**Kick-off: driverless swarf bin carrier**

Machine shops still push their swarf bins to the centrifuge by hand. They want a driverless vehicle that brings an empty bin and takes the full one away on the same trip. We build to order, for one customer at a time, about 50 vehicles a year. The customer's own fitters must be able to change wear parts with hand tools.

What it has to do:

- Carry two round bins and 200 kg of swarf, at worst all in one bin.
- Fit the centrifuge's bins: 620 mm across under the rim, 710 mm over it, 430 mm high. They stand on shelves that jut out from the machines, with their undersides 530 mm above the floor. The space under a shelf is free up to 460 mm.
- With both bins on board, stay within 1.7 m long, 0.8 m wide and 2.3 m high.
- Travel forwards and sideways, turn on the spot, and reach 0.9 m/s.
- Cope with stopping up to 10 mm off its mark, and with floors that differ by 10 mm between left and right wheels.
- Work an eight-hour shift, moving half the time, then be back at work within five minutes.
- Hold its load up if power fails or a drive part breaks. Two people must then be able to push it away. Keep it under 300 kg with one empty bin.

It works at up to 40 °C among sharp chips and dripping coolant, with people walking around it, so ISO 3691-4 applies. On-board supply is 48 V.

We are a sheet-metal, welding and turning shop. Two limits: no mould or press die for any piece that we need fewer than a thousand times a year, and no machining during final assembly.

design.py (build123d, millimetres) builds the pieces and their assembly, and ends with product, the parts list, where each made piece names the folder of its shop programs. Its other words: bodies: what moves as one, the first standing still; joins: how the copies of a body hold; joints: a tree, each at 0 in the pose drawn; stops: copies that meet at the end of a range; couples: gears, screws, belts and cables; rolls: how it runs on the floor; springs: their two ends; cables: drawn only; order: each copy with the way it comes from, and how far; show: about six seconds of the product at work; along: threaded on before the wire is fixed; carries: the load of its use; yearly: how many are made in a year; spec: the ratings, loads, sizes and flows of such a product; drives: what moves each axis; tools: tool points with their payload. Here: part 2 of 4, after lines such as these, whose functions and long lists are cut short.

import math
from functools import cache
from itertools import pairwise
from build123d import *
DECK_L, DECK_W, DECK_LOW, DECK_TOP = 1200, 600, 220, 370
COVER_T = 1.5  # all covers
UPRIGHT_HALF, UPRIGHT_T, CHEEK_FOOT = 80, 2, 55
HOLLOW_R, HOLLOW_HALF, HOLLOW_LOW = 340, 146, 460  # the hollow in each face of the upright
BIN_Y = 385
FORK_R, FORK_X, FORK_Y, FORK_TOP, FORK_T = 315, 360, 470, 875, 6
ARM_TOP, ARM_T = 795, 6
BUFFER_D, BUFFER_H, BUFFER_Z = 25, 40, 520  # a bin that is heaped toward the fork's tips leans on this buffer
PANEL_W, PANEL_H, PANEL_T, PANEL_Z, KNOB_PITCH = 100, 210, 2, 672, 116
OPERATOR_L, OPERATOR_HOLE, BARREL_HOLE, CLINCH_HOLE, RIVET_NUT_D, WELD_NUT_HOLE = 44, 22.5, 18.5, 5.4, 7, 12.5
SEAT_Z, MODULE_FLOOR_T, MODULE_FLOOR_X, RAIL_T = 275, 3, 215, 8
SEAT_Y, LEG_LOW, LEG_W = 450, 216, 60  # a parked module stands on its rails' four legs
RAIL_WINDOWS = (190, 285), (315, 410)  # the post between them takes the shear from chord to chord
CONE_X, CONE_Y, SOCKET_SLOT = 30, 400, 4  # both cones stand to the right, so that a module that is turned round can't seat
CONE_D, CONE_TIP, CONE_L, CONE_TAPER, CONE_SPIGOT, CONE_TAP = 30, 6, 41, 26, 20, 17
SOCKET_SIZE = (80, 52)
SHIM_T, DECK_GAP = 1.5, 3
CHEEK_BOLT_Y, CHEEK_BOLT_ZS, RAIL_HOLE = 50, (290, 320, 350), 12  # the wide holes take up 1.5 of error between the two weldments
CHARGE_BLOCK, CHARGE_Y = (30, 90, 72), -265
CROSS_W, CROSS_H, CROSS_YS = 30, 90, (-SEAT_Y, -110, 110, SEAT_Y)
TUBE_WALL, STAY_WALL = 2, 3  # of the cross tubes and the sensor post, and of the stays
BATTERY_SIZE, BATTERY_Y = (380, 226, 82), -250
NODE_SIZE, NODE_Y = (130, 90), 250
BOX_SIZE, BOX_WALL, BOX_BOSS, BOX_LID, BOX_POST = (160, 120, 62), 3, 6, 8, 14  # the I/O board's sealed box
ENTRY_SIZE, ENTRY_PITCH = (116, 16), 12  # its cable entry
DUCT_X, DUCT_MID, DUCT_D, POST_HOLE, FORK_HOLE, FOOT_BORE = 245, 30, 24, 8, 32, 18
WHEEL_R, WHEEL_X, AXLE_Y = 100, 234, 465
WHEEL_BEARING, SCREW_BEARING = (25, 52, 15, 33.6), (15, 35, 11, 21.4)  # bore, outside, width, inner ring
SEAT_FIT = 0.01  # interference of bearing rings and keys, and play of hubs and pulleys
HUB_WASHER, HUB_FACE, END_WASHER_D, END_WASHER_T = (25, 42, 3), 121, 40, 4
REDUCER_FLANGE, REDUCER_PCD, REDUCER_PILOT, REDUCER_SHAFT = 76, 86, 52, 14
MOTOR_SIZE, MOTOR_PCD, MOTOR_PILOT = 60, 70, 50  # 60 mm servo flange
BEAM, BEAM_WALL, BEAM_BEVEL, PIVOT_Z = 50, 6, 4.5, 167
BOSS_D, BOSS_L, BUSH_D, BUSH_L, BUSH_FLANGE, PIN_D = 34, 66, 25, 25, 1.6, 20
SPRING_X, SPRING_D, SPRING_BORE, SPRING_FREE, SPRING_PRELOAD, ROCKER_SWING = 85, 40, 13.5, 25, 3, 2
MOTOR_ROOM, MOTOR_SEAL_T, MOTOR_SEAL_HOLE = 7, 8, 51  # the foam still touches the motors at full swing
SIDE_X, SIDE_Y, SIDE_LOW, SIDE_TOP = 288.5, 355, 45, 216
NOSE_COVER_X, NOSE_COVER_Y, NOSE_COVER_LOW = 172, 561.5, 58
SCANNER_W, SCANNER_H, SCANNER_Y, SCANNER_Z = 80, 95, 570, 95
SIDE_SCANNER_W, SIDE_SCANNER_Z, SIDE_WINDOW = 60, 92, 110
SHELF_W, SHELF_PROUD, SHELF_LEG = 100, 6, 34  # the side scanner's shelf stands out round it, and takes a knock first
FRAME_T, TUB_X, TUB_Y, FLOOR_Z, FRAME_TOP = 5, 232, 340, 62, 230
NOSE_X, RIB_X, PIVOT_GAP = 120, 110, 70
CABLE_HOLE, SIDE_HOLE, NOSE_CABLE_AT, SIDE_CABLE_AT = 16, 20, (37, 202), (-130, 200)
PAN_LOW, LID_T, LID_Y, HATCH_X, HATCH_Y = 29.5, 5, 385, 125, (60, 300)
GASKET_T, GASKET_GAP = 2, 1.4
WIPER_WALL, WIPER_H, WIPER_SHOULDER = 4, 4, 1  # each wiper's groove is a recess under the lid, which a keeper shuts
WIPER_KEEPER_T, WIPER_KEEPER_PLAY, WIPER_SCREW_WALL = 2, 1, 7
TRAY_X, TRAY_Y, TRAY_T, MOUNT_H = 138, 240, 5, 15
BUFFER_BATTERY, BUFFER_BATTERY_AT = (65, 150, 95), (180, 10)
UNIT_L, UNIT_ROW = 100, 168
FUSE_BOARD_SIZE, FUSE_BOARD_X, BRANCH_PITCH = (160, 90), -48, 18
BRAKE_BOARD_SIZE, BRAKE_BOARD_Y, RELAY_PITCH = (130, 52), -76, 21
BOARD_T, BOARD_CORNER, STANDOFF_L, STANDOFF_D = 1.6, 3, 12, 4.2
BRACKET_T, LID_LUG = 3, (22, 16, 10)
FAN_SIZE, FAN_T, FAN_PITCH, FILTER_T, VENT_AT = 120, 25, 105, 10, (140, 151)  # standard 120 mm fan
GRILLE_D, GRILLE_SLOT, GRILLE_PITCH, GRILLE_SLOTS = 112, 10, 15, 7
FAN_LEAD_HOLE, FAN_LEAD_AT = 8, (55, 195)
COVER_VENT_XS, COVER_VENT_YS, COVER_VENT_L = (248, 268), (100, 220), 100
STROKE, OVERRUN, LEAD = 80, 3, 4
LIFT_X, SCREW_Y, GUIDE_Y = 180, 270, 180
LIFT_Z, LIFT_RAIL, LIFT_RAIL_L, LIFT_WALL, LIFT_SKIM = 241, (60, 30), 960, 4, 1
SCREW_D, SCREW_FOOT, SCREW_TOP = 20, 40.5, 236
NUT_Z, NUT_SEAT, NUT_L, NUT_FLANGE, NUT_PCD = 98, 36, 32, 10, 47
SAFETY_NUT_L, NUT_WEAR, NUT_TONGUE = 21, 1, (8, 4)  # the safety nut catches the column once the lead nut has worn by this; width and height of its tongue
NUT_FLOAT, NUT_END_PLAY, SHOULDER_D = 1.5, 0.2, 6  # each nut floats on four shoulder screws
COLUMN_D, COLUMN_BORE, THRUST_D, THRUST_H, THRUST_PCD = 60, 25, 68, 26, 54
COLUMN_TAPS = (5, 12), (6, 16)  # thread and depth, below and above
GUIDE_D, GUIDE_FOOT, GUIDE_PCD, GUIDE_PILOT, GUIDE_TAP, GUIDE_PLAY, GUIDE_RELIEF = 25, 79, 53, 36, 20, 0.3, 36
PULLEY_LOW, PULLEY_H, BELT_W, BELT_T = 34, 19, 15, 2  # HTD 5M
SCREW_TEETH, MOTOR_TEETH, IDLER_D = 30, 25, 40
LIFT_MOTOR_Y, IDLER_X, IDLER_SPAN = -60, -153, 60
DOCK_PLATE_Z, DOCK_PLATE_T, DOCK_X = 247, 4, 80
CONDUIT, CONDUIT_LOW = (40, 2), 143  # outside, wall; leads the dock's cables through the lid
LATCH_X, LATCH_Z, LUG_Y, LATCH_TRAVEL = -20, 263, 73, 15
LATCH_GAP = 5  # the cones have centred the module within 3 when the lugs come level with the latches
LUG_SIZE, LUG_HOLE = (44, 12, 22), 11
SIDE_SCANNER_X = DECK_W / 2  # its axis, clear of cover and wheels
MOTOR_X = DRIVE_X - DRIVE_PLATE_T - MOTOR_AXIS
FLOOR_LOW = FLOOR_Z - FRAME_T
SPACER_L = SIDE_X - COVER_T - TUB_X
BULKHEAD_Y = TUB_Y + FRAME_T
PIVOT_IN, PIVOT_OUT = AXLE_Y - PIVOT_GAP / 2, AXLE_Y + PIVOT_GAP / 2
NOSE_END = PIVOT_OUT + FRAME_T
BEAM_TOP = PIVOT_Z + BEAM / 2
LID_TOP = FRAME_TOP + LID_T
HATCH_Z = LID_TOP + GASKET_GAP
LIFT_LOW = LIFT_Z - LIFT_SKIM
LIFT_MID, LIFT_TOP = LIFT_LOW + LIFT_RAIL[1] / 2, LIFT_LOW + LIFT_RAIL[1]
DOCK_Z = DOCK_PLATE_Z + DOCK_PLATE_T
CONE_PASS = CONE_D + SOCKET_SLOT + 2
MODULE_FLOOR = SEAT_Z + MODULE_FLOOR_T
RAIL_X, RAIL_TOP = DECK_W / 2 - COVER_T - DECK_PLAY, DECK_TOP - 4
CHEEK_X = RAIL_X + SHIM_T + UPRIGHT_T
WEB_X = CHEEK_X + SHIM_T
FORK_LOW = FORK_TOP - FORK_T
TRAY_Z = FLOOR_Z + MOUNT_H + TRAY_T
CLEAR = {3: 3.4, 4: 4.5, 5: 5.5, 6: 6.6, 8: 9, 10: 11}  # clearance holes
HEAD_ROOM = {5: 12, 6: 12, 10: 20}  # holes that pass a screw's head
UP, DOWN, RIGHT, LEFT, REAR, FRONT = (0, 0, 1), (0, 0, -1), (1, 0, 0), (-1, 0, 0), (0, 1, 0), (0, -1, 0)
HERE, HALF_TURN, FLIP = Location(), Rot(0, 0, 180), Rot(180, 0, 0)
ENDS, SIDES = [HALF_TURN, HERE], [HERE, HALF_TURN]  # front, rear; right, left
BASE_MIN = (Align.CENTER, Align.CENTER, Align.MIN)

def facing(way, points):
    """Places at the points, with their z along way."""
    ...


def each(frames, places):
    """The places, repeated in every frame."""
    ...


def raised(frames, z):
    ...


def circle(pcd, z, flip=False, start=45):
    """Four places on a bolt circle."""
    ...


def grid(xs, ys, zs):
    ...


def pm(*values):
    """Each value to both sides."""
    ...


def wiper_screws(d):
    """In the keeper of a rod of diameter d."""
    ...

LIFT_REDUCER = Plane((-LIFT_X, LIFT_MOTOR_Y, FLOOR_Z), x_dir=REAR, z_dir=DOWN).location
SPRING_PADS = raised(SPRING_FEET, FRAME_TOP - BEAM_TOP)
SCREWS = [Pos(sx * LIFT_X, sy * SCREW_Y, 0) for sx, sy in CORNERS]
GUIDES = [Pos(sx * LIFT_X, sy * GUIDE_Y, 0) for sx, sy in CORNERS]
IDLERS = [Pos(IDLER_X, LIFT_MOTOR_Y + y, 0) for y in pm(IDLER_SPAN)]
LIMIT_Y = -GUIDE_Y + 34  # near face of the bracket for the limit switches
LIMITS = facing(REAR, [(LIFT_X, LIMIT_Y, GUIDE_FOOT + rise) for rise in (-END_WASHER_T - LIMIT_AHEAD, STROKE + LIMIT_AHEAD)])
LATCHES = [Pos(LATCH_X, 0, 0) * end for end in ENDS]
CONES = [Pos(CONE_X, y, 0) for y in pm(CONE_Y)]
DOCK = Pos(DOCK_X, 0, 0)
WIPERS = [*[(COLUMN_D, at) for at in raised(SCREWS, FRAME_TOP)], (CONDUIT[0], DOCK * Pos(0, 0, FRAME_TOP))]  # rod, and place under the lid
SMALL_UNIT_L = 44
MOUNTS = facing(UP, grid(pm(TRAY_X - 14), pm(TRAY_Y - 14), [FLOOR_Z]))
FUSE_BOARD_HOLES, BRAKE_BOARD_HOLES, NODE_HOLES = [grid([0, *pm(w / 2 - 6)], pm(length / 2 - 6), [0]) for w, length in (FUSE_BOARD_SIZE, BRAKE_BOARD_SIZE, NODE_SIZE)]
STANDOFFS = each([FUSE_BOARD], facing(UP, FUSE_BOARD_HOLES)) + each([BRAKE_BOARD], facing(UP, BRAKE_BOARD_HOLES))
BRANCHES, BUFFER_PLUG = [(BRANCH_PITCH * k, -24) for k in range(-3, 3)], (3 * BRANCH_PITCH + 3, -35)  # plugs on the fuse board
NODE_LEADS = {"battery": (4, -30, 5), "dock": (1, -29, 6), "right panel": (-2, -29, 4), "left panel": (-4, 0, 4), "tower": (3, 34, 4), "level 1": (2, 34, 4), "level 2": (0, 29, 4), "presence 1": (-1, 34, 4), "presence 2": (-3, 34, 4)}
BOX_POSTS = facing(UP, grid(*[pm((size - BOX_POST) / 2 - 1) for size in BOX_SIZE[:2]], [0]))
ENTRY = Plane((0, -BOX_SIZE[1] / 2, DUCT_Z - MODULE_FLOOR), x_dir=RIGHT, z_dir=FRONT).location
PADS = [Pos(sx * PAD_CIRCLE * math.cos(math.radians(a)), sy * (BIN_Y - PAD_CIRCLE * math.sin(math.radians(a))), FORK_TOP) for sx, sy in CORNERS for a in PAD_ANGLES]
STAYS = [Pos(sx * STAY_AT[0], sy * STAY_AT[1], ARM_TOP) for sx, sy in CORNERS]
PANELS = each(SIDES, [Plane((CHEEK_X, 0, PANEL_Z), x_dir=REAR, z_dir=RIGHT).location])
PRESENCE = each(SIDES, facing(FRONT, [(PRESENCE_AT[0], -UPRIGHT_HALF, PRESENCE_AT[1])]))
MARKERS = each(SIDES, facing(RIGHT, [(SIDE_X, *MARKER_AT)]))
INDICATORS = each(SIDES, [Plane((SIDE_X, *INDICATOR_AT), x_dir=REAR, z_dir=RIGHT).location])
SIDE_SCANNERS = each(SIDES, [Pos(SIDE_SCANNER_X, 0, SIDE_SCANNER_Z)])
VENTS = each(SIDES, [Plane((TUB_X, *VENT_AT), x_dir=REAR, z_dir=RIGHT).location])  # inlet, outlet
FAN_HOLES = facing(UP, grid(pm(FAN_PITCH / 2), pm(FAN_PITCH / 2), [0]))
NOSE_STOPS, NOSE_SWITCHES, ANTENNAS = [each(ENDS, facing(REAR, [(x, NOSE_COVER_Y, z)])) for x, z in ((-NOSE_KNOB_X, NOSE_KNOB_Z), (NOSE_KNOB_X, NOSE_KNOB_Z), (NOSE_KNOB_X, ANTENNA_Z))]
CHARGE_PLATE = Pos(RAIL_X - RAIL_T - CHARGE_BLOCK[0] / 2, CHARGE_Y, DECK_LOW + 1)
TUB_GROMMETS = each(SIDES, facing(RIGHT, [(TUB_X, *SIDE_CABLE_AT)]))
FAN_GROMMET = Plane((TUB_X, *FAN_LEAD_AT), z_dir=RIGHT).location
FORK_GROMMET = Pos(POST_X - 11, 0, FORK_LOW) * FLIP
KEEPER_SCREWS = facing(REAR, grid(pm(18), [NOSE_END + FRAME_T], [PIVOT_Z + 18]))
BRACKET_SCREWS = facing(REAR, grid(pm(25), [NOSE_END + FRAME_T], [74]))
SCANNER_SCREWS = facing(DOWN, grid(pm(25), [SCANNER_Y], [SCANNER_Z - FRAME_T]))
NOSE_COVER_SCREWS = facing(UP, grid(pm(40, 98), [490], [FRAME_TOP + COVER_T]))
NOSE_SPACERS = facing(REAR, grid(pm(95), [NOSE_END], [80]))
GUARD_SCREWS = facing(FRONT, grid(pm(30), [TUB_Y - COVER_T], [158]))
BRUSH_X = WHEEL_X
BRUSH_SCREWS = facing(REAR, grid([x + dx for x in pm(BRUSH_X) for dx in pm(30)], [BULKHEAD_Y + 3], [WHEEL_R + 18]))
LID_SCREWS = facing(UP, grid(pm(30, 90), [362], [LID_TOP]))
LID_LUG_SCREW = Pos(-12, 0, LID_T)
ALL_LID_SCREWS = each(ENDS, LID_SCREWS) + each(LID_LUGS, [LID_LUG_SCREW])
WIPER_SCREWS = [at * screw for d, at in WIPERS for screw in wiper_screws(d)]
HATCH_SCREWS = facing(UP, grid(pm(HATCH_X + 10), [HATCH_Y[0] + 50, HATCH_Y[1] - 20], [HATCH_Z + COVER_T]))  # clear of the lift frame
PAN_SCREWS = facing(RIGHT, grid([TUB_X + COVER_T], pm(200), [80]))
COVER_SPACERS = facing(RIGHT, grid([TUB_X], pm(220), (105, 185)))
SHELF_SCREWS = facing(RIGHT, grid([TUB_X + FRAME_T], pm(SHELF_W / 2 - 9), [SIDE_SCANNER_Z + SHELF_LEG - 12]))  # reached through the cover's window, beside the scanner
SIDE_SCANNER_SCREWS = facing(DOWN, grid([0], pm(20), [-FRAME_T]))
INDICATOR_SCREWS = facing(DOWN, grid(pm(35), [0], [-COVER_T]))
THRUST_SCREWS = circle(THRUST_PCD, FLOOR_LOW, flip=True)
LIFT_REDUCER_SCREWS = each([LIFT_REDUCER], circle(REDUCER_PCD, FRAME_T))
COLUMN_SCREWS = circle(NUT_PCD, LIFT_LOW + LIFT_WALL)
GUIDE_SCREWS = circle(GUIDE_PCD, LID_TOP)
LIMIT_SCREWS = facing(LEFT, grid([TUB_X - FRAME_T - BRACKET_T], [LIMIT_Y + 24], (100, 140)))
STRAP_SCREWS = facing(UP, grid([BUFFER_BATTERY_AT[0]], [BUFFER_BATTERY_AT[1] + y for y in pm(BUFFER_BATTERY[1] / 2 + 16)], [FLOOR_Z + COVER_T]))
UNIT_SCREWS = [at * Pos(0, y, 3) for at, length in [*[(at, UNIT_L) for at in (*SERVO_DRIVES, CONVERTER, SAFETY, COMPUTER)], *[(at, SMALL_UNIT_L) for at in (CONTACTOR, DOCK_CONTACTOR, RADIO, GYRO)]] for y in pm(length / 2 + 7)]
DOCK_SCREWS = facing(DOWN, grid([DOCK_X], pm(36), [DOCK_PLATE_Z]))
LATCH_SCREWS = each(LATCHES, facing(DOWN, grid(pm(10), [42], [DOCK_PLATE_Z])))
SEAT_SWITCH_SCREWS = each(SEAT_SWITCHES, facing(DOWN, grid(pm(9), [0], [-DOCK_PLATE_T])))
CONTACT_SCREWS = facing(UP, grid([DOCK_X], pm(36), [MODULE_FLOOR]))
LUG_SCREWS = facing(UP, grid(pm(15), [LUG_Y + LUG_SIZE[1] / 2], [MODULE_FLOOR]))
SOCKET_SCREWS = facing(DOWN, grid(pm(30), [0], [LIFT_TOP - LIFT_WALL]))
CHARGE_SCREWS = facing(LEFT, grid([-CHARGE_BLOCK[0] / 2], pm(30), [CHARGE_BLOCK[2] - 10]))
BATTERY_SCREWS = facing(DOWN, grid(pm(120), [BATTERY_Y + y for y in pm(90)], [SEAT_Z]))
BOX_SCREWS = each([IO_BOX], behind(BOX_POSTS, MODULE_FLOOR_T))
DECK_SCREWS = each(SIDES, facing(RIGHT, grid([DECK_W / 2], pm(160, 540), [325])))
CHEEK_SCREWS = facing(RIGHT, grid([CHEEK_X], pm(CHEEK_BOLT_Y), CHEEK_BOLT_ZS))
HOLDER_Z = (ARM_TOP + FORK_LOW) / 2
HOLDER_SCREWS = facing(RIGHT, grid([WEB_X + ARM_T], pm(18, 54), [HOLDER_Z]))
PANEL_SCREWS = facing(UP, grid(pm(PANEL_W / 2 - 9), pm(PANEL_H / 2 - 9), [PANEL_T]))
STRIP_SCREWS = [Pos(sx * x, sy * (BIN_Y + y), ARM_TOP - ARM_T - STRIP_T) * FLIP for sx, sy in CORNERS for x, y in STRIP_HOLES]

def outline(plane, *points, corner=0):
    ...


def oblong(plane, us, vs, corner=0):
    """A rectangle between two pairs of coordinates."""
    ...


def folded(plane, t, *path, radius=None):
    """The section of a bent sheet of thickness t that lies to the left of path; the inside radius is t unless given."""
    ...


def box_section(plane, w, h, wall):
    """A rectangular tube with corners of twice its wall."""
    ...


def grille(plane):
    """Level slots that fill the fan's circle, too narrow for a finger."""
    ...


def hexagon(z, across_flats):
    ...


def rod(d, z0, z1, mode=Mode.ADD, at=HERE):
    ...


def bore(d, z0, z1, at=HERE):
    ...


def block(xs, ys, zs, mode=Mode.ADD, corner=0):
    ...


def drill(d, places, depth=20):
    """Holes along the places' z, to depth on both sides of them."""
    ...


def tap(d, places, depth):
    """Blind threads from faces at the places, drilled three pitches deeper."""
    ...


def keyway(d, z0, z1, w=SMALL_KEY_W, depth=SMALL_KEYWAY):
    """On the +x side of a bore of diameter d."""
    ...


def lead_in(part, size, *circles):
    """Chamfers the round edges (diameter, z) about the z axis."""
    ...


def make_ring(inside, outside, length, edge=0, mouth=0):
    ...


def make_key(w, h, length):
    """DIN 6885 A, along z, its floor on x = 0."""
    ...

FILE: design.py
# ================================================================ Base frame and covers
@cache
def make_tub():
    with BuildPart() as part:
        extrude(folded(Plane.XZ, FRAME_T, (-TUB_X, FRAME_TOP), (-TUB_X, FLOOR_LOW), (TUB_X, FLOOR_LOW), (TUB_X, FRAME_TOP)), TUB_Y, both=True)
        floor = [Pos(0, 0, FLOOR_Z)]
        drill(30, each(SCREWS, floor), 6)
        drill(CLEAR[6], each(SCREWS, THRUST_SCREWS), 6)
        drill(REDUCER_PILOT + 0.3, [LIFT_REDUCER], 6)
        drill(CLEAR[8], LIFT_REDUCER_SCREWS + each(IDLERS[1:], floor), 6)
        with BuildSketch(Plane(IDLERS[0] * Pos(0, 0, FLOOR_Z))):  # the tensioner's slot
            SlotCenterToCenter(16, CLEAR[8])
        extrude(amount=-FRAME_T, mode=Mode.SUBTRACT)
        drill(5, each(SIDES, PAN_SCREWS + COVER_SPACERS + SHELF_SCREWS) + MOUNTS + STRAP_SCREWS + LIMIT_SCREWS, 11)
        drill(SIDE_HOLE, TUB_GROMMETS, 6)
        for at in VENTS:
            extrude(grille(Plane(at)), -FRAME_T, mode=Mode.SUBTRACT)
        drill(4, each(VENTS, FAN_HOLES), 6)
        drill(FAN_LEAD_HOLE, [FAN_GROMMET], 6)
    return part.part


@cache
def make_nose():
    """Bulkhead, roof and end plate of an axle bay, in one bent plate."""
    low, ear, neck = SIDE_LOW + 3, SIDE_TOP - 4, FRAME_TOP - 3 * FRAME_T
    wing = [(NOSE_X, low), (SIDE_X - 3.5, low), (SIDE_X - 3.5, ear), (TUB_X, ear), (TUB_X, FRAME_TOP), (NOSE_X + FRAME_T, FRAME_TOP), (NOSE_X + FRAME_T, neck), (NOSE_X, neck)]
    bulkhead = Plane.XZ.offset(-BULKHEAD_Y)
    with BuildPart() as part:
        extrude(folded(Plane.YZ, FRAME_T, (NOSE_END, FLOOR_Z), (NOSE_END, FRAME_TOP), (TUB_Y, FRAME_TOP), (TUB_Y, low)), NOSE_X, both=True)
        for side in (1, -1):
            extrude(outline(bulkhead, *[(side * x, z) for x, z in wing]), FRAME_T, dir=FRONT)
        extrude(oblong(bulkhead, pm(102), (FLOOR_Z + 2, 146), 8), FRAME_T, mode=Mode.SUBTRACT)  # the motors reach through
        drill(PIN_D, facing(REAR, [(0, NOSE_END, PIVOT_Z)]), 6)
        drill(CABLE_HOLE, facing(REAR, [(NOSE_CABLE_AT[0], y, NOSE_CABLE_AT[1]) for y in (TUB_Y, NOSE_END)]), 6)
        drill(CLEAR[10], SPRING_PADS[2:], 6)
        drill(5, KEEPER_SCREWS + BRACKET_SCREWS + LID_SCREWS + NOSE_COVER_SCREWS + NOSE_SPACERS + BRUSH_SCREWS + GUARD_SCREWS, 11)
    return part.part


@cache
def make_nose_rib():
    """The top of its notch is the axle's stop."""
    top, notch = FRAME_TOP - FRAME_T, BEAM_TOP + round((RIB_X + FRAME_T) * math.tan(math.radians(ROCKER_SWING)), 1)
    with BuildPart() as part:
        extrude(outline(Plane.YZ, (BULKHEAD_Y, FLOOR_Z), (BULKHEAD_Y + 30, FLOOR_Z), (PIVOT_IN + 1, 135), (PIVOT_IN + 1, notch), (PIVOT_OUT, notch), (PIVOT_OUT, top - 6), (PIVOT_OUT - 6, top), (BULKHEAD_Y + 6, top), (BULKHEAD_Y, top - 6)), FRAME_T)
    return part.part


@cache
def make_pivot_plate():
    with BuildPart() as part:
        extrude(oblong(Plane.XZ.offset(-PIVOT_IN), pm(RIB_X), (PIVOT_Z - BEAM / 2, FRAME_TOP - FRAME_T)), FRAME_T)
        drill(PIN_D, facing(REAR, [(0, PIVOT_IN, PIVOT_Z)]))
        drill(CABLE_HOLE, facing(REAR, [(NOSE_CABLE_AT[0], PIVOT_IN, NOSE_CABLE_AT[1])]))
    return part.part


@cache
def make_scanner_bracket():
    with BuildPart() as part:
        extrude(folded(Plane.YZ, FRAME_T, (SCANNER_Y + 30, SCANNER_Z), (NOSE_END, SCANNER_Z), (NOSE_END, FLOOR_Z + 2)), SCANNER_W / 2, both=True)
        drill(CLEAR[5], BRACKET_SCREWS + SCANNER_SCREWS, 6)
    return part.part


@cache
def make_scanner_shelf():
    """Holds the side scanner's axis on the line of the deck, so that it sees along the cover and past both wheels; the two come out together through the cover's window."""
    under, reach = SIDE_SCANNER_Z - FRAME_T, SIDE_SCANNER_X + SIDE_SCANNER_W / 2 + SHELF_PROUD
    with BuildPart() as part:
        extrude(folded(Plane.XZ, FRAME_T, (TUB_X, SIDE_SCANNER_Z + SHELF_LEG), (TUB_X, under), (reach, under)), SHELF_W / 2, both=True)
        fillet(part.edges().filter_by(Axis.Z).group_by(Axis.X)[-1], 20)
        drill(CLEAR[5], SHELF_SCREWS, 6)
        drill(CLEAR[4], each(SIDE_SCANNERS[:1], SIDE_SCANNER_SCREWS), 6)
    return part.part


@cache
def make_motor_guard():
    """Shuts the bulkhead's window round the motors, with room for twice their swing."""
    face, half = Plane.XZ.offset(-TUB_Y), MOTOR_SIZE / 2 + MOTOR_ROOM
    with BuildPart() as part:
        extrude(oblong(face, pm(112), (FLOOR_Z + 1, 168), 3), COVER_T)
        for x in pm(MOTOR_X):
            extrude(oblong(face, [x + dx for dx in pm(half)], (0, WHEEL_R + half), 20), COVER_T, mode=Mode.SUBTRACT)
        drill(CLEAR[5], GUARD_SCREWS)
    return part.part


@cache
def make_motor_seal():
    """Foam on the guard that hugs both motors; slit, so that it opens round them."""
    face = Plane.XZ.offset(COVER_T - TUB_Y)
    with BuildPart() as part:
        extrude(oblong(face, pm(110), (FLOOR_Z, 150), 3), MOTOR_SEAL_T)
        drill(MOTOR_SEAL_HOLE, facing(REAR, grid(pm(MOTOR_X), [TUB_Y], [WHEEL_R])))
        for x in pm(MOTOR_X):
            extrude(oblong(face, [x + dx for dx in pm(0.5)], (FLOOR_Z, WHEEL_R)), MOTOR_SEAL_T, mode=Mode.SUBTRACT)
    return part.part


@cache
def make_nose_cover():
    top = FRAME_TOP + COVER_T
    with BuildPart() as part:
        extrude(folded(Plane.YZ, COVER_T, (NOSE_COVER_Y - 30, NOSE_COVER_LOW), (NOSE_COVER_Y, NOSE_COVER_LOW), (NOSE_COVER_Y, top), (AXLE_Y + 18, top)), NOSE_COVER_X, both=True)
        extrude(oblong(Plane.XZ.offset(-NOSE_COVER_Y), pm(SCANNER_W / 2 + 6), (SCANNER_Z - 11, SCANNER_Z + SCANNER_H + 4), 4), COVER_T, mode=Mode.SUBTRACT)
        drill(CLEAR[5], NOSE_COVER_SCREWS + raised(NOSE_SPACERS, SPACER_L))
        drill(OPERATOR_HOLE, [NOSE_STOPS[1], NOSE_SWITCHES[1]])
        drill(BARREL_HOLE, ANTENNAS[1:])
    return part.part


@cache
def make_side_cover():
    with BuildPart() as part:
        extrude(folded(Plane.XZ, COVER_T, (TUB_X + 4, SIDE_LOW), (SIDE_X, SIDE_LOW), (SIDE_X, SIDE_TOP), (TUB_X + 4, SIDE_TOP)), SIDE_Y, both=True)
        extrude(oblong(Plane.YZ.offset(SIDE_X), pm(SIDE_WINDOW / 2), (SIDE_SCANNER_Z - FRAME_T - 4, SIDE_SCANNER_Z + 92), 4), -COVER_T, mode=Mode.SUBTRACT)
        with BuildSketch(Plane.XY.offset(SIDE_LOW)):  # the cooling air's way, from underneath
            with Locations(*grid(COVER_VENT_XS, pm(*COVER_VENT_YS), [0])):
                SlotOverall(COVER_VENT_L, GRILLE_SLOT, rotation=90)
        extrude(amount=COVER_T, mode=Mode.SUBTRACT)
        drill(CLEAR[5], COVER_SPACERS, 60)
        drill(CLEAR[4], each(INDICATORS[:1], INDICATOR_SCREWS))
        drill(10, INDICATORS[:1])
        drill(BARREL_HOLE, MARKERS[:1])
    return part.part


@cache
def make_belly_pan():
    """Shuts the belt in."""
    x = TUB_X + COVER_T
    with BuildPart() as part:
        extrude(folded(Plane.XZ, COVER_T, (-x, 88), (-x, PAN_LOW), (x, PAN_LOW), (x, 88)), TUB_Y - 7, both=True)
        extrude(folded(Plane.YZ, COVER_T, (2 - TUB_Y, FLOOR_LOW - 1), (2 - TUB_Y, PAN_LOW), (TUB_Y - 2, PAN_LOW), (TUB_Y - 2, FLOOR_LOW - 1)), x - 5, both=True)
        drill(CLEAR[5], each(SIDES, PAN_SCREWS))
    return part.part


@cache
def lid_plate():
    """The lid before the wipers' recesses are milled."""
    top = [Pos(0, 0, LID_TOP)]
    with BuildPart() as part:
        block(pm(TUB_X), pm(BULKHEAD_Y), (FRAME_TOP, LID_TOP), corner=3)
        block(pm(NOSE_X), pm(LID_Y), (FRAME_TOP, LID_TOP), corner=6)
        for ys in (HATCH_Y, (-HATCH_Y[1], -HATCH_Y[0])):
            block(pm(HATCH_X), ys, (FRAME_TOP, LID_TOP), Mode.SUBTRACT, 10)
        for d, at in WIPERS:
            bore(d + 2 * (WIPER_WALL - WIPER_SHOULDER), 0, LID_T, at)
        drill(4, WIPER_SCREWS)
        drill(GUIDE_PILOT + 0.3, each(GUIDES, top))
        drill(CLEAR[5], each(GUIDES, GUIDE_SCREWS))
        drill(CLEAR[5], ALL_LID_SCREWS)
        drill(5, each(ENDS, HATCH_SCREWS))
    return part.part


@cache
def make_lid():
    with BuildPart() as part:
        add(lid_plate())
        for d, at in WIPERS:
            bore(d + 2 * WIPER_WALL, 0, WIPER_H, at)
    return part.part


@cache
def make_wiper_keeper(d):
    """Under the lid, round a rod of diameter d."""
    screws = wiper_screws(d)
    half = round(screws[0].position.X) + 8
    with BuildPart() as part:
        block(pm(half), pm(half), (-WIPER_KEEPER_T, 0), corner=8)
        drill(d + 2 * WIPER_KEEPER_PLAY, [HERE])
        drill(CLEAR[4], screws)
    return part.part


def make_column_keeper():
    return make_wiper_keeper(COLUMN_D)


def make_conduit_keeper():
    return make_wiper_keeper(CONDUIT[0])


@cache
def make_lid_lug():
    """Holds the lid down beside a guide, where the lift's hard stop pulls on it."""
    length, w, t = LID_LUG
    with BuildPart() as part:
        block((-length, 0), pm(w / 2), (-t, 0))
        drill(5, [LID_LUG_SCREW])
    return part.part


def hatch_outline(z):
    return oblong(Plane.XY.offset(z), pm(HATCH_X + 18), (HATCH_Y[0] - 10, HATCH_Y[1] + 10), 6)


@cache
def make_hatch():
    with BuildPart() as part:
        extrude(hatch_outline(HATCH_Z), COVER_T)
        drill(CLEAR[5], HATCH_SCREWS)
    return part.part


@cache
def make_hatch_gasket():
    with BuildPart() as part:
        extrude(hatch_outline(LID_TOP), GASKET_T)
        block(pm(HATCH_X), HATCH_Y, (LID_TOP, LID_TOP + GASKET_T), Mode.SUBTRACT, 10)
        drill(CLEAR[5], HATCH_SCREWS)
    return part.part


@cache
def make_cover_spacer():
    with BuildPart() as part:
        extrude(hexagon(0, 8), SPACER_L)
        rod(5, -7, 0)
        bore(5, SPACER_L - 12, SPACER_L)
    return part.part


@cache
def make_brush():
    """A strip brush that ends 3 short of the wheel."""
    with BuildPart() as part:
        block(pm(48), (BULKHEAD_Y, BULKHEAD_Y + 3), (WHEEL_R - 5, WHEEL_R + 26))
        block(pm(48), (BULKHEAD_Y, AXLE_Y - WHEEL_R - 3), (WHEEL_R - 3, WHEEL_R + 3))
        drill(CLEAR[5], each([Pos(BRUSH_X, 0, 0)], BRUSH_SCREWS[:2]))
    return part.part


# ================================================================ Lift
@cache
def make_lead_screw():
    """Tr 20 x 4 locks itself, so the load stays up even without the belt; the end is machined for bearings, key and washer."""
    journal, shoulder = SCREW_BEARING[0], FLOOR_Z + 2 * SCREW_BEARING[2]
    with BuildPart() as part:
        rod(SCREW_D, shoulder, SCREW_TOP)
        rod(journal + SEAT_FIT, FLOOR_Z, shoulder)
        rod(journal - SEAT_FIT, SCREW_FOOT, FLOOR_Z)
        lead_in(part, 0.5, (journal - SEAT_FIT, SCREW_FOOT), (SCREW_D, SCREW_TOP))
        with Locations(PULLEY_KEY_AT):
            add(make_key(PULLEY_KEY[0] - SEAT_FIT, *PULLEY_KEY[1:]), mode=Mode.SUBTRACT)
        bore(6, SCREW_FOOT, SCREW_FOOT + 16)
    return part.part


PULLEY_KEY, PULLEY_KEY_AT = (5, 5, 10), Pos(SCREW_BEARING[0] / 2 - 3, 0, PULLEY_LOW + 13)  # DIN 6885
PULLEY_WASHER_Z, PULLEY_WASHER_T = PULLEY_LOW + 3, 3


@cache
def make_lead_nut():
    """Its flange carries the column, and is free to shift under it."""
    with BuildPart() as part:
        rod(COLUMN_D - 2, NUT_END_PLAY, NUT_FLANGE)
        rod(NUT_SEAT - NUT_FLOAT, NUT_FLANGE, NUT_L)
        bore(SCREW_D + 0.1, 0, NUT_L)
        drill(SHOULDER_D + NUT_FLOAT, circle(NUT_PCD, 0), NUT_FLANGE)
        block(pm(NUT_SEAT / 2), pm(NUT_TONGUE[0] / 2), (NUT_L - NUT_TONGUE[1] - 1, NUT_L), Mode.SUBTRACT)
    return part.part


@cache
def make_safety_nut():
    """Stands on the lead nut without load; its tongue keeps it from turning, and the column's shoulder lands on it if the lead nut strips."""
    w, h = NUT_TONGUE
    with BuildPart() as part:
        rod(NUT_SEAT - NUT_FLOAT, 0, SAFETY_NUT_L)
        block(pm(NUT_SEAT / 2 - 1.5), pm(w / 2 - 0.1), (-h, 0))
        bore(SCREW_D + 0.1, -h, SAFETY_NUT_L)
    return part.part


@cache
def make_thrust_housing():
    """Holds a pair of angular-contact bearings down on the floor."""
    seat = SCREW_BEARING[1] - SEAT_FIT
    with BuildPart() as part:
        rod(THRUST_D, 0, THRUST_H)
        bore(seat, 0, 2 * SCREW_BEARING[2])
        bore(28, 0, THRUST_H)
        lead_in(part, 0.5, (THRUST_D, 0), (THRUST_D, THRUST_H), (seat, 0))
        tap(6, circle(THRUST_PCD, 0), 14)
    return part.part


@cache
def make_lift_column():
    length = LIFT_Z - NUT_Z - NUT_FLANGE
    with BuildPart() as part:
        rod(COLUMN_D, 0, length)
        bore(NUT_SEAT, 0, NUT_L + SAFETY_NUT_L + NUT_WEAR - NUT_FLANGE)
        bore(COLUMN_BORE, 0, length)
        lead_in(part, 0.8, (COLUMN_D, 0), (COLUMN_D, length), (NUT_SEAT, 0))
        for (d, depth), z in zip(COLUMN_TAPS, (0, length)):
            tap(d, circle(NUT_PCD, z), depth)
    return part.part


@cache
def make_guide_post():
    length = LIFT_Z - GUIDE_FOOT
    with BuildPart() as part:
        rod(GUIDE_D, 0, length)
        lead_in(part, 1, (GUIDE_D, 0), (GUIDE_D, length))
        tap(10, [HERE, Pos(0, 0, length)], GUIDE_TAP)
    return part.part


@cache
def make_guide_bush():
    """Hangs under the lid on z = 0; its two ends are the lift's hard stops."""
    low, top = GUIDE_FOOT + STROKE + OVERRUN - FRAME_TOP, LIFT_Z - OVERRUN - FRAME_TOP
    with BuildPart() as part:
        rod(END_WASHER_D, low, -12)
        rod(GUIDE_PCD + 15, -12, 0)
        rod(GUIDE_PILOT, 0, top)
        bore(GUIDE_D + GUIDE_PLAY, low, top)
        bore(GUIDE_D + 4, low, low + GUIDE_RELIEF)  # the short bearing lets the post lean 0.4 degrees
        lead_in(part, 0.8, (GUIDE_D + GUIDE_PLAY, low + GUIDE_RELIEF), (GUIDE_D + GUIDE_PLAY, top), (GUIDE_PILOT, top))
        drill(5, circle(GUIDE_PCD, 0), 12)
    return part.part


def pulley_radius(teeth):
    """Over the tips of an HTD 5M pulley."""
    return teeth * 5 / (2 * math.pi) - 0.57


@cache
def make_pulley(teeth, shaft):
    """Flanged and keyed; on a screw it is recessed for the washer, on the reducer it has a set screw."""
    r = pulley_radius(teeth)
    with BuildPart() as part:
        with BuildSketch():
            Circle(r)
            with PolarLocations(r - 0.4, teeth):
                Circle(1.5, mode=Mode.SUBTRACT)
        extrude(amount=PULLEY_H)
        for z in (0, PULLEY_H - 1.5):
            rod(2 * r + 5, z, z + 1.5)
        bore(shaft, 0, PULLEY_H)
        keyway(shaft, 0, PULLEY_H)
        if teeth == SCREW_TEETH:
            bore(26, 0, PULLEY_WASHER_Z + PULLEY_WASHER_T - PULLEY_LOW)
        else:
            drill(4, [PULLEY_SET], 9)
    return part.part


PULLEY_SET = Plane((-REDUCER_SHAFT / 2 - 8, 0, PULLEY_H / 2), z_dir=LEFT).location
MOTOR_PULLEY = Pos(-LIFT_X, LIFT_MOTOR_Y, PULLEY_LOW) * Rot(0, 0, 90)


def make_pulley_spacer():
    return make_ring(SCREW_BEARING[0] + 0.2, 21, FLOOR_Z - PULLEY_LOW - PULLEY_H)


def make_pulley_washer():
    return make_ring(6.4, 24, PULLEY_WASHER_T)


def belt_line(wheels):
    """The face inside a line that runs anticlockwise round wheels (centre, radius); a negative radius lies outside it."""
    spans = []
    for (a, ra), (b, rb) in pairwise([*wheels, wheels[0]]):
        outward = (b - a).normalized().rotate(Axis.Z, -math.degrees(math.acos((ra - rb) / (b - a).length)))
        spans.append((a + outward * ra, b + outward * rb))
    with BuildSketch() as sketch:
        with BuildLine():
            for (start, end), (onward, _) in pairwise([*spans, spans[0]]):
                Line(start, end)
                TangentArc(end, onward, tangent=end - start)
        make_face()
    return sketch.sketch


@cache
def make_belt():
    """Lies on the pulleys' tips."""
    # Its teeth are left off
    screw, idler = pulley_radius(SCREW_TEETH), -IDLER_D / 2 - BELT_T
    wheels = [(SCREWS[0], screw), (SCREWS[2], screw), (SCREWS[3], screw), (IDLERS[1], idler), (Pos(-LIFT_X, LIFT_MOTOR_Y), pulley_radius(MOTOR_TEETH)), (IDLERS[0], idler), (SCREWS[1], screw)]
    with BuildPart() as part:
        extrude(belt_line([(at.position, r + BELT_T) for at, r in wheels]), BELT_W, dir=UP)
        extrude(belt_line([(at.position, r) for at, r in wheels]), BELT_W, dir=UP, mode=Mode.SUBTRACT)
    return part.part


@cache
def make_idler_axle():
    with BuildPart() as part:
        rod(20, PULLEY_LOW, FLOOR_LOW)
        rod(26, PULLEY_LOW + PULLEY_H + 0.1, FLOOR_LOW)
        rod(26, PULLEY_LOW - 1, PULLEY_LOW + 0.9)
        bore(8, PULLEY_LOW - 1, FLOOR_LOW)
    return part.part


def make_idler_ring():
    return make_ring(20.1, IDLER_D, PULLEY_H - 1, 0.5)


@cache
def make_limit_bracket():
    """It stands above the tub's bend; a tongue reaches down round the lower switch."""
    wall, low, edge = TUB_X - FRAME_T, FLOOR_Z + 6, 14
    with BuildPart() as part:
        extrude(folded(Plane.XY.offset(low), BRACKET_T, (LIFT_X - edge, LIMIT_Y), (wall, LIMIT_Y), (wall, LIMIT_Y + 36)), 108)
        block((LIFT_X - edge, LIFT_X + edge), (LIMIT_Y, LIMIT_Y + BRACKET_T), (FLOOR_Z + 1, low))
        drill(12, LIMITS, 6)
        drill(CLEAR[5], LIMIT_SCREWS, 6)
    return part.part


@cache
def make_limit_switch():
    """An M12 barrel with its lock nut."""
    with BuildPart() as part:
        rod(12, -12, 26)
        extrude(hexagon(3, 17), 4)
    return part.part


@cache
def make_lift_rail():
    """Its underside is milled flat after welding; holes in the upper wall let the driver reach the screws in the lower one."""
    shift = Pos(-LIFT_X, 0, -LIFT_MID)
    columns, posts = each([shift], each(SCREWS[::2], COLUMN_SCREWS)), each([shift], raised(GUIDES[::2], LIFT_LOW + LIFT_WALL))
    above = [Pos(0, 0, LIFT_RAIL[1] - LIFT_WALL)]
    with BuildPart() as part:
        extrude(box_section(Plane.XZ, *LIFT_RAIL, LIFT_WALL), LIFT_RAIL_L / 2, both=True)
        block(pm(LIFT_RAIL[0]), pm(LIFT_RAIL_L), (-LIFT_RAIL[1], LIFT_Z - LIFT_MID), Mode.SUBTRACT)
        drill(CLEAR[6], columns, 5)
        drill(CLEAR[10], posts, 5)
        drill(HEAD_ROOM[6], each(columns, above), 5)
        drill(HEAD_ROOM[10], each(posts, above), 5)
    return part.part


@cache
def make_lift_cross_tube():
    """The cone passes through it, and chips fall out underneath."""
    top, bottom = [Pos(CONE_X, 0, side * LIFT_RAIL[1] / 2) for side in (1, -1)]
    screws = [Pos(at.position.X, 0, 0) for at in SOCKET_SCREWS]
    with BuildPart() as part:
        extrude(box_section(Plane.YZ, *LIFT_RAIL, LIFT_WALL), LIFT_X - LIFT_RAIL[0] / 2, both=True)
        drill(CONE_PASS, [top], 5)
        drill(HEAD_ROOM[10], [bottom], 5)
        drill(CLEAR[5], each([top], screws), 5)
        drill(HEAD_ROOM[5], each([bottom], screws), 5)
    return part.part


@cache
def make_dock_plate():
    with BuildPart() as part:
        block(pm(LIFT_X - LIFT_RAIL[0] / 2), pm(90), (DOCK_PLATE_Z, DOCK_Z))
        drill(CONDUIT[0] + 0.3, raised([DOCK], DOCK_Z))
        drill(CLEAR[4], DOCK_SCREWS + LATCH_SCREWS + SEAT_SWITCH_SCREWS)
    return part.part


def make_conduit():
    d, wall = CONDUIT
    return make_ring(d - 2 * wall, d, DOCK_Z - CONDUIT_LOW)


@cache
def make_seat_pad():
    with BuildPart() as part:
        block(pm(18), pm(18), (0, SEAT_Z - LIFT_TOP), corner=4)
    return part.part


@cache
def make_centring_cone():
    """Hangs under the module, its shoulder on z = 0, and finds a socket that is up to 12 off."""
    back = 1 - RAIL_T
    with BuildPart() as part:
        revolve(outline(Plane.XZ, (0, 0), (CONE_D / 2, 0), (CONE_D / 2, CONE_L - CONE_TAPER), (CONE_TIP / 2, CONE_L), (0, CONE_L)), Axis.Z)
        rod(CONE_SPIGOT - 0.05, back, 0)
        lead_in(part, 0.5, (CONE_SPIGOT - 0.05, back))
        tap(10, [Pos(0, 0, back)], CONE_TAP)
    return part.part


@cache
def make_contact_block():
    """One half of the docking connector, standing on its mounting face."""
    with BuildPart() as part:
        block(pm(25), pm(45), (0, (SEAT_Z - DOCK_Z) / 2), corner=6)
        drill(4, facing(UP, grid([0], pm(36), [0])), 9)
    return part.part


@cache
def make_latch_case():
    with BuildPart() as part:
        block(pm(15), (12, LUG_Y - LATCH_GAP), (DOCK_Z, DOCK_Z + 20), corner=2)
        bore(8.1, LUG_Y - 40 - LATCH_TRAVEL, LUG_Y, LATCH_AXIS)
        bore(10.2, LUG_Y - 40 - LATCH_TRAVEL, LUG_Y - 36, LATCH_AXIS)
        drill(4, facing(UP, grid(pm(10), [42], [DOCK_Z])), 9)
    return part.part


LATCH_AXIS = Plane((0, 0, LATCH_Z), z_dir=REAR).location


@cache
def make_latch_bolt():
    with BuildPart() as part:
        rod(8, LUG_Y - 40, LUG_Y + 10, at=LATCH_AXIS)
        rod(10, LUG_Y - 40, LUG_Y - 36, at=LATCH_AXIS)
    return part.part


@cache
def make_seat_switch():
    with BuildPart() as part:
        block(pm(15), pm(10), (0, SEAT_Z - DOCK_Z - 2), corner=2)
        drill(4, facing(UP, grid(pm(9), [0], [0])), 9)
    return part.part

# ================================================================ Electrics of the base
@cache
def make_tray():
    with BuildPart() as part:
        block(pm(TRAY_X), pm(TRAY_Y), (TRAY_Z - TRAY_T, TRAY_Z), corner=8)
        drill(CLEAR[5], raised(MOUNTS, MOUNT_H))
        drill(4, UNIT_SCREWS)
        drill(STANDOFF_D, STANDOFFS)
    return part.part


@cache
def make_rubber_mount():
    with BuildPart() as part:
        rod(15, 0, MOUNT_H)
        rod(5, -6, 0)
        bore(5, MOUNT_H - 7, MOUNT_H)
    return part.part


SOCKET_H = 6
DRIVE_SOCKETS = [(0, y) for y in (40, 24, 8, -8, -40, -24)]  # motor, encoder, bus in, bus out, supply, brake
UNIT_SOCKETS = [(x, y) for x in pm(12) for y in (-40, -20, 0, 20, 40)]
SAFETY_SOCKETS = [(x, y) for x in pm(12) for y in range(-40, 41, 16)]
BUFFER_SOCKETS = [(-24, y) for y in (-52, 52, -20)]  # wake input; outlet and charger; outlet for the releases
UNITS = {  # width, length, height, sockets
    "Servo drive": (34, UNIT_L, 70, DRIVE_SOCKETS), "Converter": (50, UNIT_L, 55, UNIT_SOCKETS), "Safety controller": (50, UNIT_L, 70, SAFETY_SOCKETS), "Computer": (50, UNIT_L, 70, UNIT_SOCKETS),
    "Contactor": (44, SMALL_UNIT_L, 50, [(-12, 12), (-12, -12), (12, 0)]), "Dock contactor": (44, SMALL_UNIT_L, 50, [(-12, 12), (-12, -12), (12, 0)]),
    "Radio": (36, SMALL_UNIT_L, 30, [(8, -12), (-8, 0), (8, 12)]), "Inertial sensor": (36, SMALL_UNIT_L, 18, [(0, 0)])}


@cache
def make_unit(name):
    """A case on two feet, with keyed sockets on top."""
    w, length, h, sockets = UNITS[name]
    with BuildPart() as part:
        block(pm(w / 2), pm(length / 2), (0, h), corner=2)
        block(pm(w / 2 - 4), pm(length / 2 + 13), (0, 3), corner=3)
        with Locations(*[(x, y, h) for x, y in sockets]):
            Box(14, 14, SOCKET_H, align=BASE_MIN)
        drill(CLEAR[4], facing(UP, grid([0], pm(length / 2 + 7), [0])))
    return part.part


@cache
def make_buffer_battery():
    """Two ribs on its lid keep it under the strap."""
    w, length, h = BUFFER_BATTERY
    with BuildPart() as part:
        block(pm(w / 2), pm(length / 2), (0, h))
        chamfer(part.edges(), 2)
        for xs in ((-18, -15.1), (15.1, 18)):
            block(xs, pm(length / 2 - 8), (h, h + 3))
        for x, y in BUFFER_SOCKETS:
            block([x + dx for dx in pm(6)], [y + dy for dy in pm(7)], (h, h + SOCKET_H))
    return part.part


@cache
def make_battery_strap():
    y, top = BUFFER_BATTERY[1] / 2, BUFFER_BATTERY[2]
    with BuildPart() as part:
        extrude(folded(Plane.YZ, COVER_T, (-y - 26, 0), (-y, 0), (-y, top), (y, top), (y, 0), (y + 26, 0)), 15, both=True)
        drill(CLEAR[5], facing(UP, grid([0], pm(y + 16), [0])))
    return part.part


@cache
def make_board(size, holes):
    with BuildPart() as part:
        block(pm(size[0] / 2), pm(size[1] / 2), (0, BOARD_T), corner=BOARD_CORNER)
        drill(3.2, facing(UP, holes))
    return part.part


def make_fuse_board():
    with BuildPart() as part:
        add(make_board(FUSE_BOARD_SIZE, tuple(FUSE_BOARD_HOLES)))
        drill(1.8, [Pos(*BUFFER_PLUG) * Pos(5.3, -5.6)])  # the peg that keys the buffer battery's Mega-Fit header
    return part.part


def make_brake_board():
    return make_board(BRAKE_BOARD_SIZE, tuple(BRAKE_BOARD_HOLES))


def make_io_board():
    return make_board(NODE_SIZE, tuple(NODE_HOLES))


@cache
def make_fan():
    """Blows along -z."""
    # Its impeller is drawn as one with the frame
    half, hub = FAN_SIZE / 2, 44
    with BuildPart() as part:
        block(pm(half), pm(half), (0, FAN_T), corner=5)
        bore(FAN_SIZE - 4, 0, FAN_T)
        rod(hub, 0, FAN_T - 2)
        with Locations((0, 0, 1.5)):
            with PolarLocations(0, 2, 45, 180):
                Box(FAN_SIZE, 4, 3)
        with Locations((0, 0, FAN_T / 2 + 1)):
            with PolarLocations(hub / 2 + 15, 7):
                Box(36, 20, 1.5, rotation=(45, 0, 0))
        drill(CLEAR[4], FAN_HOLES, FAN_T)
    return part.part


@cache
def make_air_filter():
    """Holds its mat between two sets of slats."""
    with BuildPart() as part:
        block(pm(FAN_SIZE / 2), pm(FAN_SIZE / 2), (0, FILTER_T), corner=5)
        add(make_filter_mat(), mode=Mode.SUBTRACT)
        extrude(grille(Plane.XY), FILTER_T, mode=Mode.SUBTRACT)
        drill(CLEAR[4], FAN_HOLES)
    return part.part


@cache
def make_filter_mat():
    with BuildPart() as part:
        rod(FAN_SIZE - 4, 2, FILTER_T - 2)
    return part.part


@cache
def make_scanner():
    """Stands on z = 0 and looks along +y."""
    half = SCANNER_W / 2
    with BuildPart() as part:
        block(pm(half), pm(half), (0, 50), corner=12)
        block(pm(half), (-half, -30), (50, SCANNER_H - 10))
        rod(72, SCANNER_H - 14, SCANNER_H)
        drill(5, facing(UP, grid(pm(25), [0], [0])), 10)
    return part.part


@cache
def make_scanner_window():
    with BuildPart() as part:
        with Locations((0, 0, 50)):
            Cone(24, 29, SCANNER_H - 64, align=BASE_MIN)
    return part.part


@cache
def make_side_scanner():
    half = SIDE_SCANNER_W / 2
    with BuildPart() as part:
        block(pm(half), pm(half), (0, 52), corner=4)
        with Locations((0, 0, 52)):
            Cone(half - 1, half - 6, 34, align=BASE_MIN)
        block((-28, -16), (-half - 8, -half), (32, 44))  # socket
        drill(4, raised(SIDE_SCANNER_SCREWS, -FRAME_T), 10)
    return part.part


@cache
def make_indicator():
    with BuildPart() as part:
        with BuildSketch():
            SlotOverall(100, 24)
        extrude(amount=10)
        chamfer(part.edges().group_by(Axis.Z)[-1], 2)
        drill(4, facing(UP, grid(pm(35), [0], [0])), 8)
    return part.part


@cache
def make_barrel_device(head, high):
    """A lamp, sensor or antenna with an M18 barrel behind its head."""
    with BuildPart() as part:
        rod(head, 0, high)
        lead_in(part, 2, (head, high))
        rod(18, -22, 0)
    return part.part


# ================================================================ Module frame and decks
@cache
def make_module_rail():
    """Its two legs reach just below the deck's skirt, outside the wheels."""
    low, near, far = SEAT_Z - 3, SEAT_Y - LEG_W / 2, SEAT_Y + LEG_W / 2
    half = [(near - 20, low), (near, LEG_LOW), (far, LEG_LOW), (far + 20, low), (560, low), (560, RAIL_TOP)]
    with BuildPart() as part:
        extrude(outline(Plane.YZ.offset(RAIL_X), *half, *[(-y, z) for y, z in half[::-1]], corner=6), RAIL_T, dir=LEFT)
        for ys in (*RAIL_WINDOWS, *[(-end, -start) for start, end in RAIL_WINDOWS]):
            extrude(oblong(Plane.YZ.offset(RAIL_X), ys, (SEAT_Z + 19, DECK_TOP - 26), 20), -RAIL_T, mode=Mode.SUBTRACT)
        drill(RAIL_HOLE, CHEEK_SCREWS)
        drill(5, DECK_SCREWS[:4] + each([CHARGE_PLATE], CHARGE_SCREWS), 50)
    return part.part


@cache
def make_module_cross_tube():
    with BuildPart() as part:
        extrude(box_section(Plane.YZ, CROSS_W, CROSS_H, TUBE_WALL), RAIL_X - RAIL_T, both=True)
        drill(DUCT_D, facing(REAR, grid(pm(DUCT_X, DUCT_MID), [0], [0])))
    return part.part


@cache
def make_module_floor():
    with BuildPart() as part:
        block(pm(MODULE_FLOOR_X), pm(SEAT_Y + 22), (SEAT_Z, MODULE_FLOOR), corner=6)
        for xs, ys in (((-180, -90), (150, 400)), ((90, 180), (150, 350)), (pm(95), (BATTERY_Y - 80, BATTERY_Y + 80))):
            block(xs, ys, (SEAT_Z, MODULE_FLOOR), Mode.SUBTRACT, 12)
        block([DOCK_X + x for x in pm(15)], pm(24), (SEAT_Z, MODULE_FLOOR), Mode.SUBTRACT, 6)
        for at in CONES:  # clear of the sockets, so that only the pads carry
            extrude(oblong(Plane(at * Pos(0, 0, SEAT_Z)), *[pm(size / 2 + 4) for size in SOCKET_SIZE], 6), MODULE_FLOOR_T, mode=Mode.SUBTRACT)
        drill(CLEAR[6], BATTERY_SCREWS)
        drill(CLEAR[5], each(LATCHES, LUG_SCREWS))
        drill(CLEAR[4], CONTACT_SCREWS + BOX_SCREWS)
    return part.part


@cache
def make_cone_plate():
    """Bridges the floor's window, and butts on the cross tube."""
    with BuildPart() as part:
        block(pm(SOCKET_SIZE[0] / 2 + 15), pm(SEAT_Y - CROSS_W / 2 - CONE_Y), (0, RAIL_T), corner=4)
        drill(CONE_SPIGOT, [HERE])
    return part.part


@cache
def make_socket(slot):
    """Takes a centring cone; the slotted one leaves the cones' distance free."""
    with BuildPart() as part:
        with BuildSketch():
            RectangleRounded(*SOCKET_SIZE, 6)
            if slot:
                SlotCenterToCenter(slot, CONE_D + 0.4, rotation=90, mode=Mode.SUBTRACT)
            else:
                Circle(CONE_D / 2 + 0.2, mode=Mode.SUBTRACT)
        extrude(amount=SEAT_Z - LIFT_TOP)
        drill(5, raised(SOCKET_SCREWS, LIFT_TOP - LIFT_WALL))
    return part.part


@cache
def make_latch_lug():
    length, t, h = LUG_SIZE
    with BuildPart() as part:
        block(pm(length / 2), (LUG_Y, LUG_Y + t), (SEAT_Z - h, SEAT_Z))
        drill(LUG_HOLE, [LATCH_AXIS], LUG_Y + 2 * t)
        tap(5, raised(LUG_SCREWS, -MODULE_FLOOR_T), 11)
    return part.part


@cache
def make_battery():
    w, length, h = BATTERY_SIZE
    with BuildPart() as part:
        block(pm(w / 2), pm(length / 2), (0, h), corner=8)
        chamfer(part.edges().group_by(Axis.Z)[-1], 3)
        block((w / 2, w / 2 + 12), (-30, 60), (30, 60))  # charge inlet, power outlet and the outlet for the I/O board
        drill(6, each([Pos(0, -BATTERY_Y, -MODULE_FLOOR)], BATTERY_SCREWS), 14)
    return part.part


def box_shell(h, floor):
    """The walls and corner posts of the box or its lid, hollow between the two heights of floor."""
    w, length, _ = BOX_SIZE
    block(pm(w / 2), pm(length / 2), (0, h), corner=BOX_POST / 2 + 1)
    block(pm(w / 2 - BOX_WALL), pm(length / 2 - BOX_WALL), floor, Mode.SUBTRACT, BOX_POST / 2)
    for at in BOX_POSTS:
        rod(BOX_POST, 0, h, at=at)


@cache
def make_io_box():
    """All its threads are blind, so nothing opens it to the bay."""
    h = BOX_SIZE[2]
    with BuildPart() as part:
        box_shell(h, (BOX_WALL, h))
        for at in facing(UP, NODE_HOLES):
            rod(7, BOX_WALL, BOX_WALL + BOX_BOSS, at=at)
        drill(3, raised(facing(UP, NODE_HOLES), BOX_WALL + BOX_BOSS), BOX_BOSS)
        drill(4, BOX_POSTS + raised(BOX_POSTS, h), 10)
        extrude(oblong(Plane(ENTRY), *[pm(size / 2) for size in ENTRY_SIZE], 6), -BOX_WALL, mode=Mode.SUBTRACT)
    return part.part


@cache
def make_io_box_lid():
    # The gasket in its rim is left off
    with BuildPart() as part:
        box_shell(BOX_LID, (0, BOX_LID - BOX_WALL))
        drill(CLEAR[4], BOX_POSTS)
    return part.part


@cache
def make_cable_entry():
    """Its collar lies on z = 0, and it closes round each cable."""
    with BuildPart() as part:
        block(*[pm(size / 2 + 3) for size in ENTRY_SIZE], (0, 3), corner=9)
        block(*[pm(size / 2 + 0.05) for size in ENTRY_SIZE], (-BOX_WALL - 2, 0), corner=6.05)
        for lane, _, d in NODE_LEADS.values():
            drill(d, [Pos(lane * ENTRY_PITCH, 0, 0)])
    return part.part


@cache
def make_charge_plate():
    """Plus, pilot and minus face down between ribs, and land on the station's spring collector as the module is set down."""
    w, length, h = CHARGE_BLOCK
    with BuildPart() as part:
        block(pm(w / 2), pm(length / 2), (0, h), corner=3)
        for y in (0, *pm(length / 3)):
            block(pm(w / 2 - 1.5), [y + dy for dy in pm(length / 6 - 1.5)], (0, 1), Mode.SUBTRACT, 2)
        drill(CLEAR[5], CHARGE_SCREWS, w)
    return part.part


@cache
def make_deck_seal():
    """Grips the deck's edge, and presses on the upright's face."""
    edge, under = UPRIGHT_HALF + DECK_GAP, DECK_TOP - COVER_T
    with BuildPart() as part:
        extrude(oblong(Plane.YZ, (UPRIGHT_HALF - 0.8, edge + 8), (under - 1.3, DECK_TOP + 2), 1), DECK_W / 2 - 2 * COVER_T, both=True)
        block(pm(DECK_W), (edge, edge + 8), (under + 0.05, DECK_TOP - 0.05), Mode.SUBTRACT)
    return part.part


@cache
def make_deck_cover():
    """The rear one; its skirts follow the taper of the upright's cheeks."""
    x, y, near, relief = DECK_W / 2, DECK_L / 2, UPRIGHT_HALF + DECK_GAP, 3 * COVER_T
    skirt = [(near, DECK_TOP - relief), (CHEEK_FOOT + 5, DECK_LOW), (y - COVER_T - 0.3, DECK_LOW), (y - COVER_T - 0.3, DECK_TOP - relief)]
    with BuildPart() as part:
        extrude(folded(Plane.XZ.offset(-near), COVER_T, (x, DECK_LOW), (x, DECK_TOP), (-x, DECK_TOP), (-x, DECK_LOW)), y - relief - near, dir=REAR)
        extrude(folded(Plane.YZ, COVER_T, (y, DECK_LOW), (y, DECK_TOP), (y - 20, DECK_TOP)), x - relief, both=True)
        extrude(oblong(Plane.XZ.offset(-y), pm(x - COVER_T - 0.3), (DECK_LOW, DECK_TOP - relief)), COVER_T)
        for face in (-x, x - COVER_T):
            extrude(outline(Plane.YZ.offset(face), *skirt), COVER_T, dir=RIGHT)
        drill(CLEAR[5], [at for at in DECK_SCREWS if at.position.Y > 0])
    return part.part


# ================================================================ Upright and holder
@cache
def make_upright_half():
    """The front face, which stands on both rails, with the right cheek, which reaches down over one."""
    low, root, inside = RAIL_TOP, UPRIGHT_HALF - 2 * UPRIGHT_T, CHEEK_X - UPRIGHT_T
    with BuildPart() as part:
        extrude(folded(Plane.XY.offset(low), UPRIGHT_T, (-inside, -UPRIGHT_HALF), (CHEEK_X, -UPRIGHT_HALF), (CHEEK_X, UPRIGHT_HALF)), FORK_LOW - low)
        extrude(outline(Plane.YZ.offset(inside), (-root, low), (-CHEEK_FOOT, DECK_LOW), (CHEEK_FOOT, DECK_LOW), (root, low)), UPRIGHT_T, dir=RIGHT)
        block(pm(HOLLOW_HALF), (-UPRIGHT_HALF, 0), (HOLLOW_LOW, FORK_LOW), Mode.SUBTRACT)
        extrude(oblong(Plane(PANELS[0]), pm(PANEL_W / 2 - 20), pm(PANEL_H / 2 - 16), 8), -UPRIGHT_T, mode=Mode.SUBTRACT)
        drill(CLEAR[10], CHEEK_SCREWS)
        drill(WELD_NUT_HOLE, HOLDER_SCREWS)
        drill(CLINCH_HOLE, each(PANELS[:1], PANEL_SCREWS))
        drill(BARREL_HOLE, PRESENCE[:1])
    return part.part


@cache
def make_cheek_shim():
    """Slid in once the upright stands, in the thickness that the weldments leave; the joint's faces are bare of paint."""
    with BuildPart() as part:
        extrude(oblong(Plane.YZ.offset(RAIL_X), pm(62), (MODULE_FLOOR, DECK_TOP - 8), 3), SHIM_T)
        drill(RAIL_HOLE, CHEEK_SCREWS)
    return part.part


@cache
def make_holder_shim():
    """Slid in once the holder is on, in the thickness that the weldments leave."""
    with BuildPart() as part:
        extrude(oblong(Plane.YZ.offset(CHEEK_X), pm(70), [HOLDER_Z + z for z in pm(30)], 3), SHIM_T)
        drill(CLEAR[10], HOLDER_SCREWS)
    return part.part


@cache
def make_bin_buffer():
    with BuildPart() as part:
        rod(BUFFER_D, 0, BUFFER_H)
        lead_in(part, 2, (BUFFER_D, BUFFER_H))
        rod(6, -12, 0)
    return part.part


HOLLOW_ANGLE = math.degrees(math.acos((BIN_Y - UPRIGHT_HALF + UPRIGHT_T) / HOLLOW_R))  # to each side


@cache
def make_upright_hollow():
    """A rolled sheet round the bin's axis, its middle on +x."""
    with BuildPart() as part:
        revolve(oblong(Plane.XZ.rotated((0, 0, -HOLLOW_ANGLE)), (HOLLOW_R, HOLLOW_R + UPRIGHT_T), (0, FORK_LOW - HOLLOW_LOW)), Axis.Z, 2 * HOLLOW_ANGLE)
        drill(CLEAR[6], facing(RIGHT, [(HOLLOW_R, 0, BUFFER_Z - HOLLOW_LOW)]))
    return part.part


@cache
def make_upright_ledge():
    with BuildPart() as part:
        block(pm(HOLLOW_HALF + 8), (UPRIGHT_T - UPRIGHT_HALF, HOLLOW_R - BIN_Y + 7), (HOLLOW_LOW - UPRIGHT_T, HOLLOW_LOW))
    return part.part


def fork_outline(z):
    """Two mouths, with lead-ins at the tips."""
    with BuildSketch(Plane.XY.offset(z)) as sketch:
        Rectangle(2 * FORK_X, 2 * FORK_Y)
        for end in (1, -1):
            with Locations((0, end * BIN_Y)):
                Circle(FORK_R, mode=Mode.SUBTRACT)
            mouth = [(FORK_R, BIN_Y), (FORK_R, FORK_Y - 25), (FORK_R + 14, FORK_Y)]
            Polygon(*[(end * x, end * y) for x, y in mouth + [(-x, y) for x, y in mouth[::-1]]], align=None, mode=Mode.SUBTRACT)
        fillet([v for v in sketch.vertices() if abs(v.Y) > FORK_Y - 1], 10)
    return sketch.sketch


@cache
def make_fork_plate():
    with BuildPart() as part:
        extrude(fork_outline(FORK_LOW), FORK_T)
        drill(6, PADS)
        drill(FORK_HOLE, [FORK_GROMMET])  # cables into the sensor post
    return part.part


@cache
def make_lower_arm():
    """Serves both forks on one side, and passes outside the cheek."""
    low = ARM_TOP - ARM_T
    with BuildPart() as part:
        extrude(fork_outline(low), ARM_T)
        block((-FORK_X, 215), pm(FORK_Y), (low, ARM_TOP), Mode.SUBTRACT)
        block((0, WEB_X), pm(UPRIGHT_HALF + 2), (low, ARM_TOP), Mode.SUBTRACT)
        drill(5, [at for at in STRIP_SCREWS if at.position.X > 0])
        drill(CLEAR[6], STAYS[::2])  # vents
    return part.part
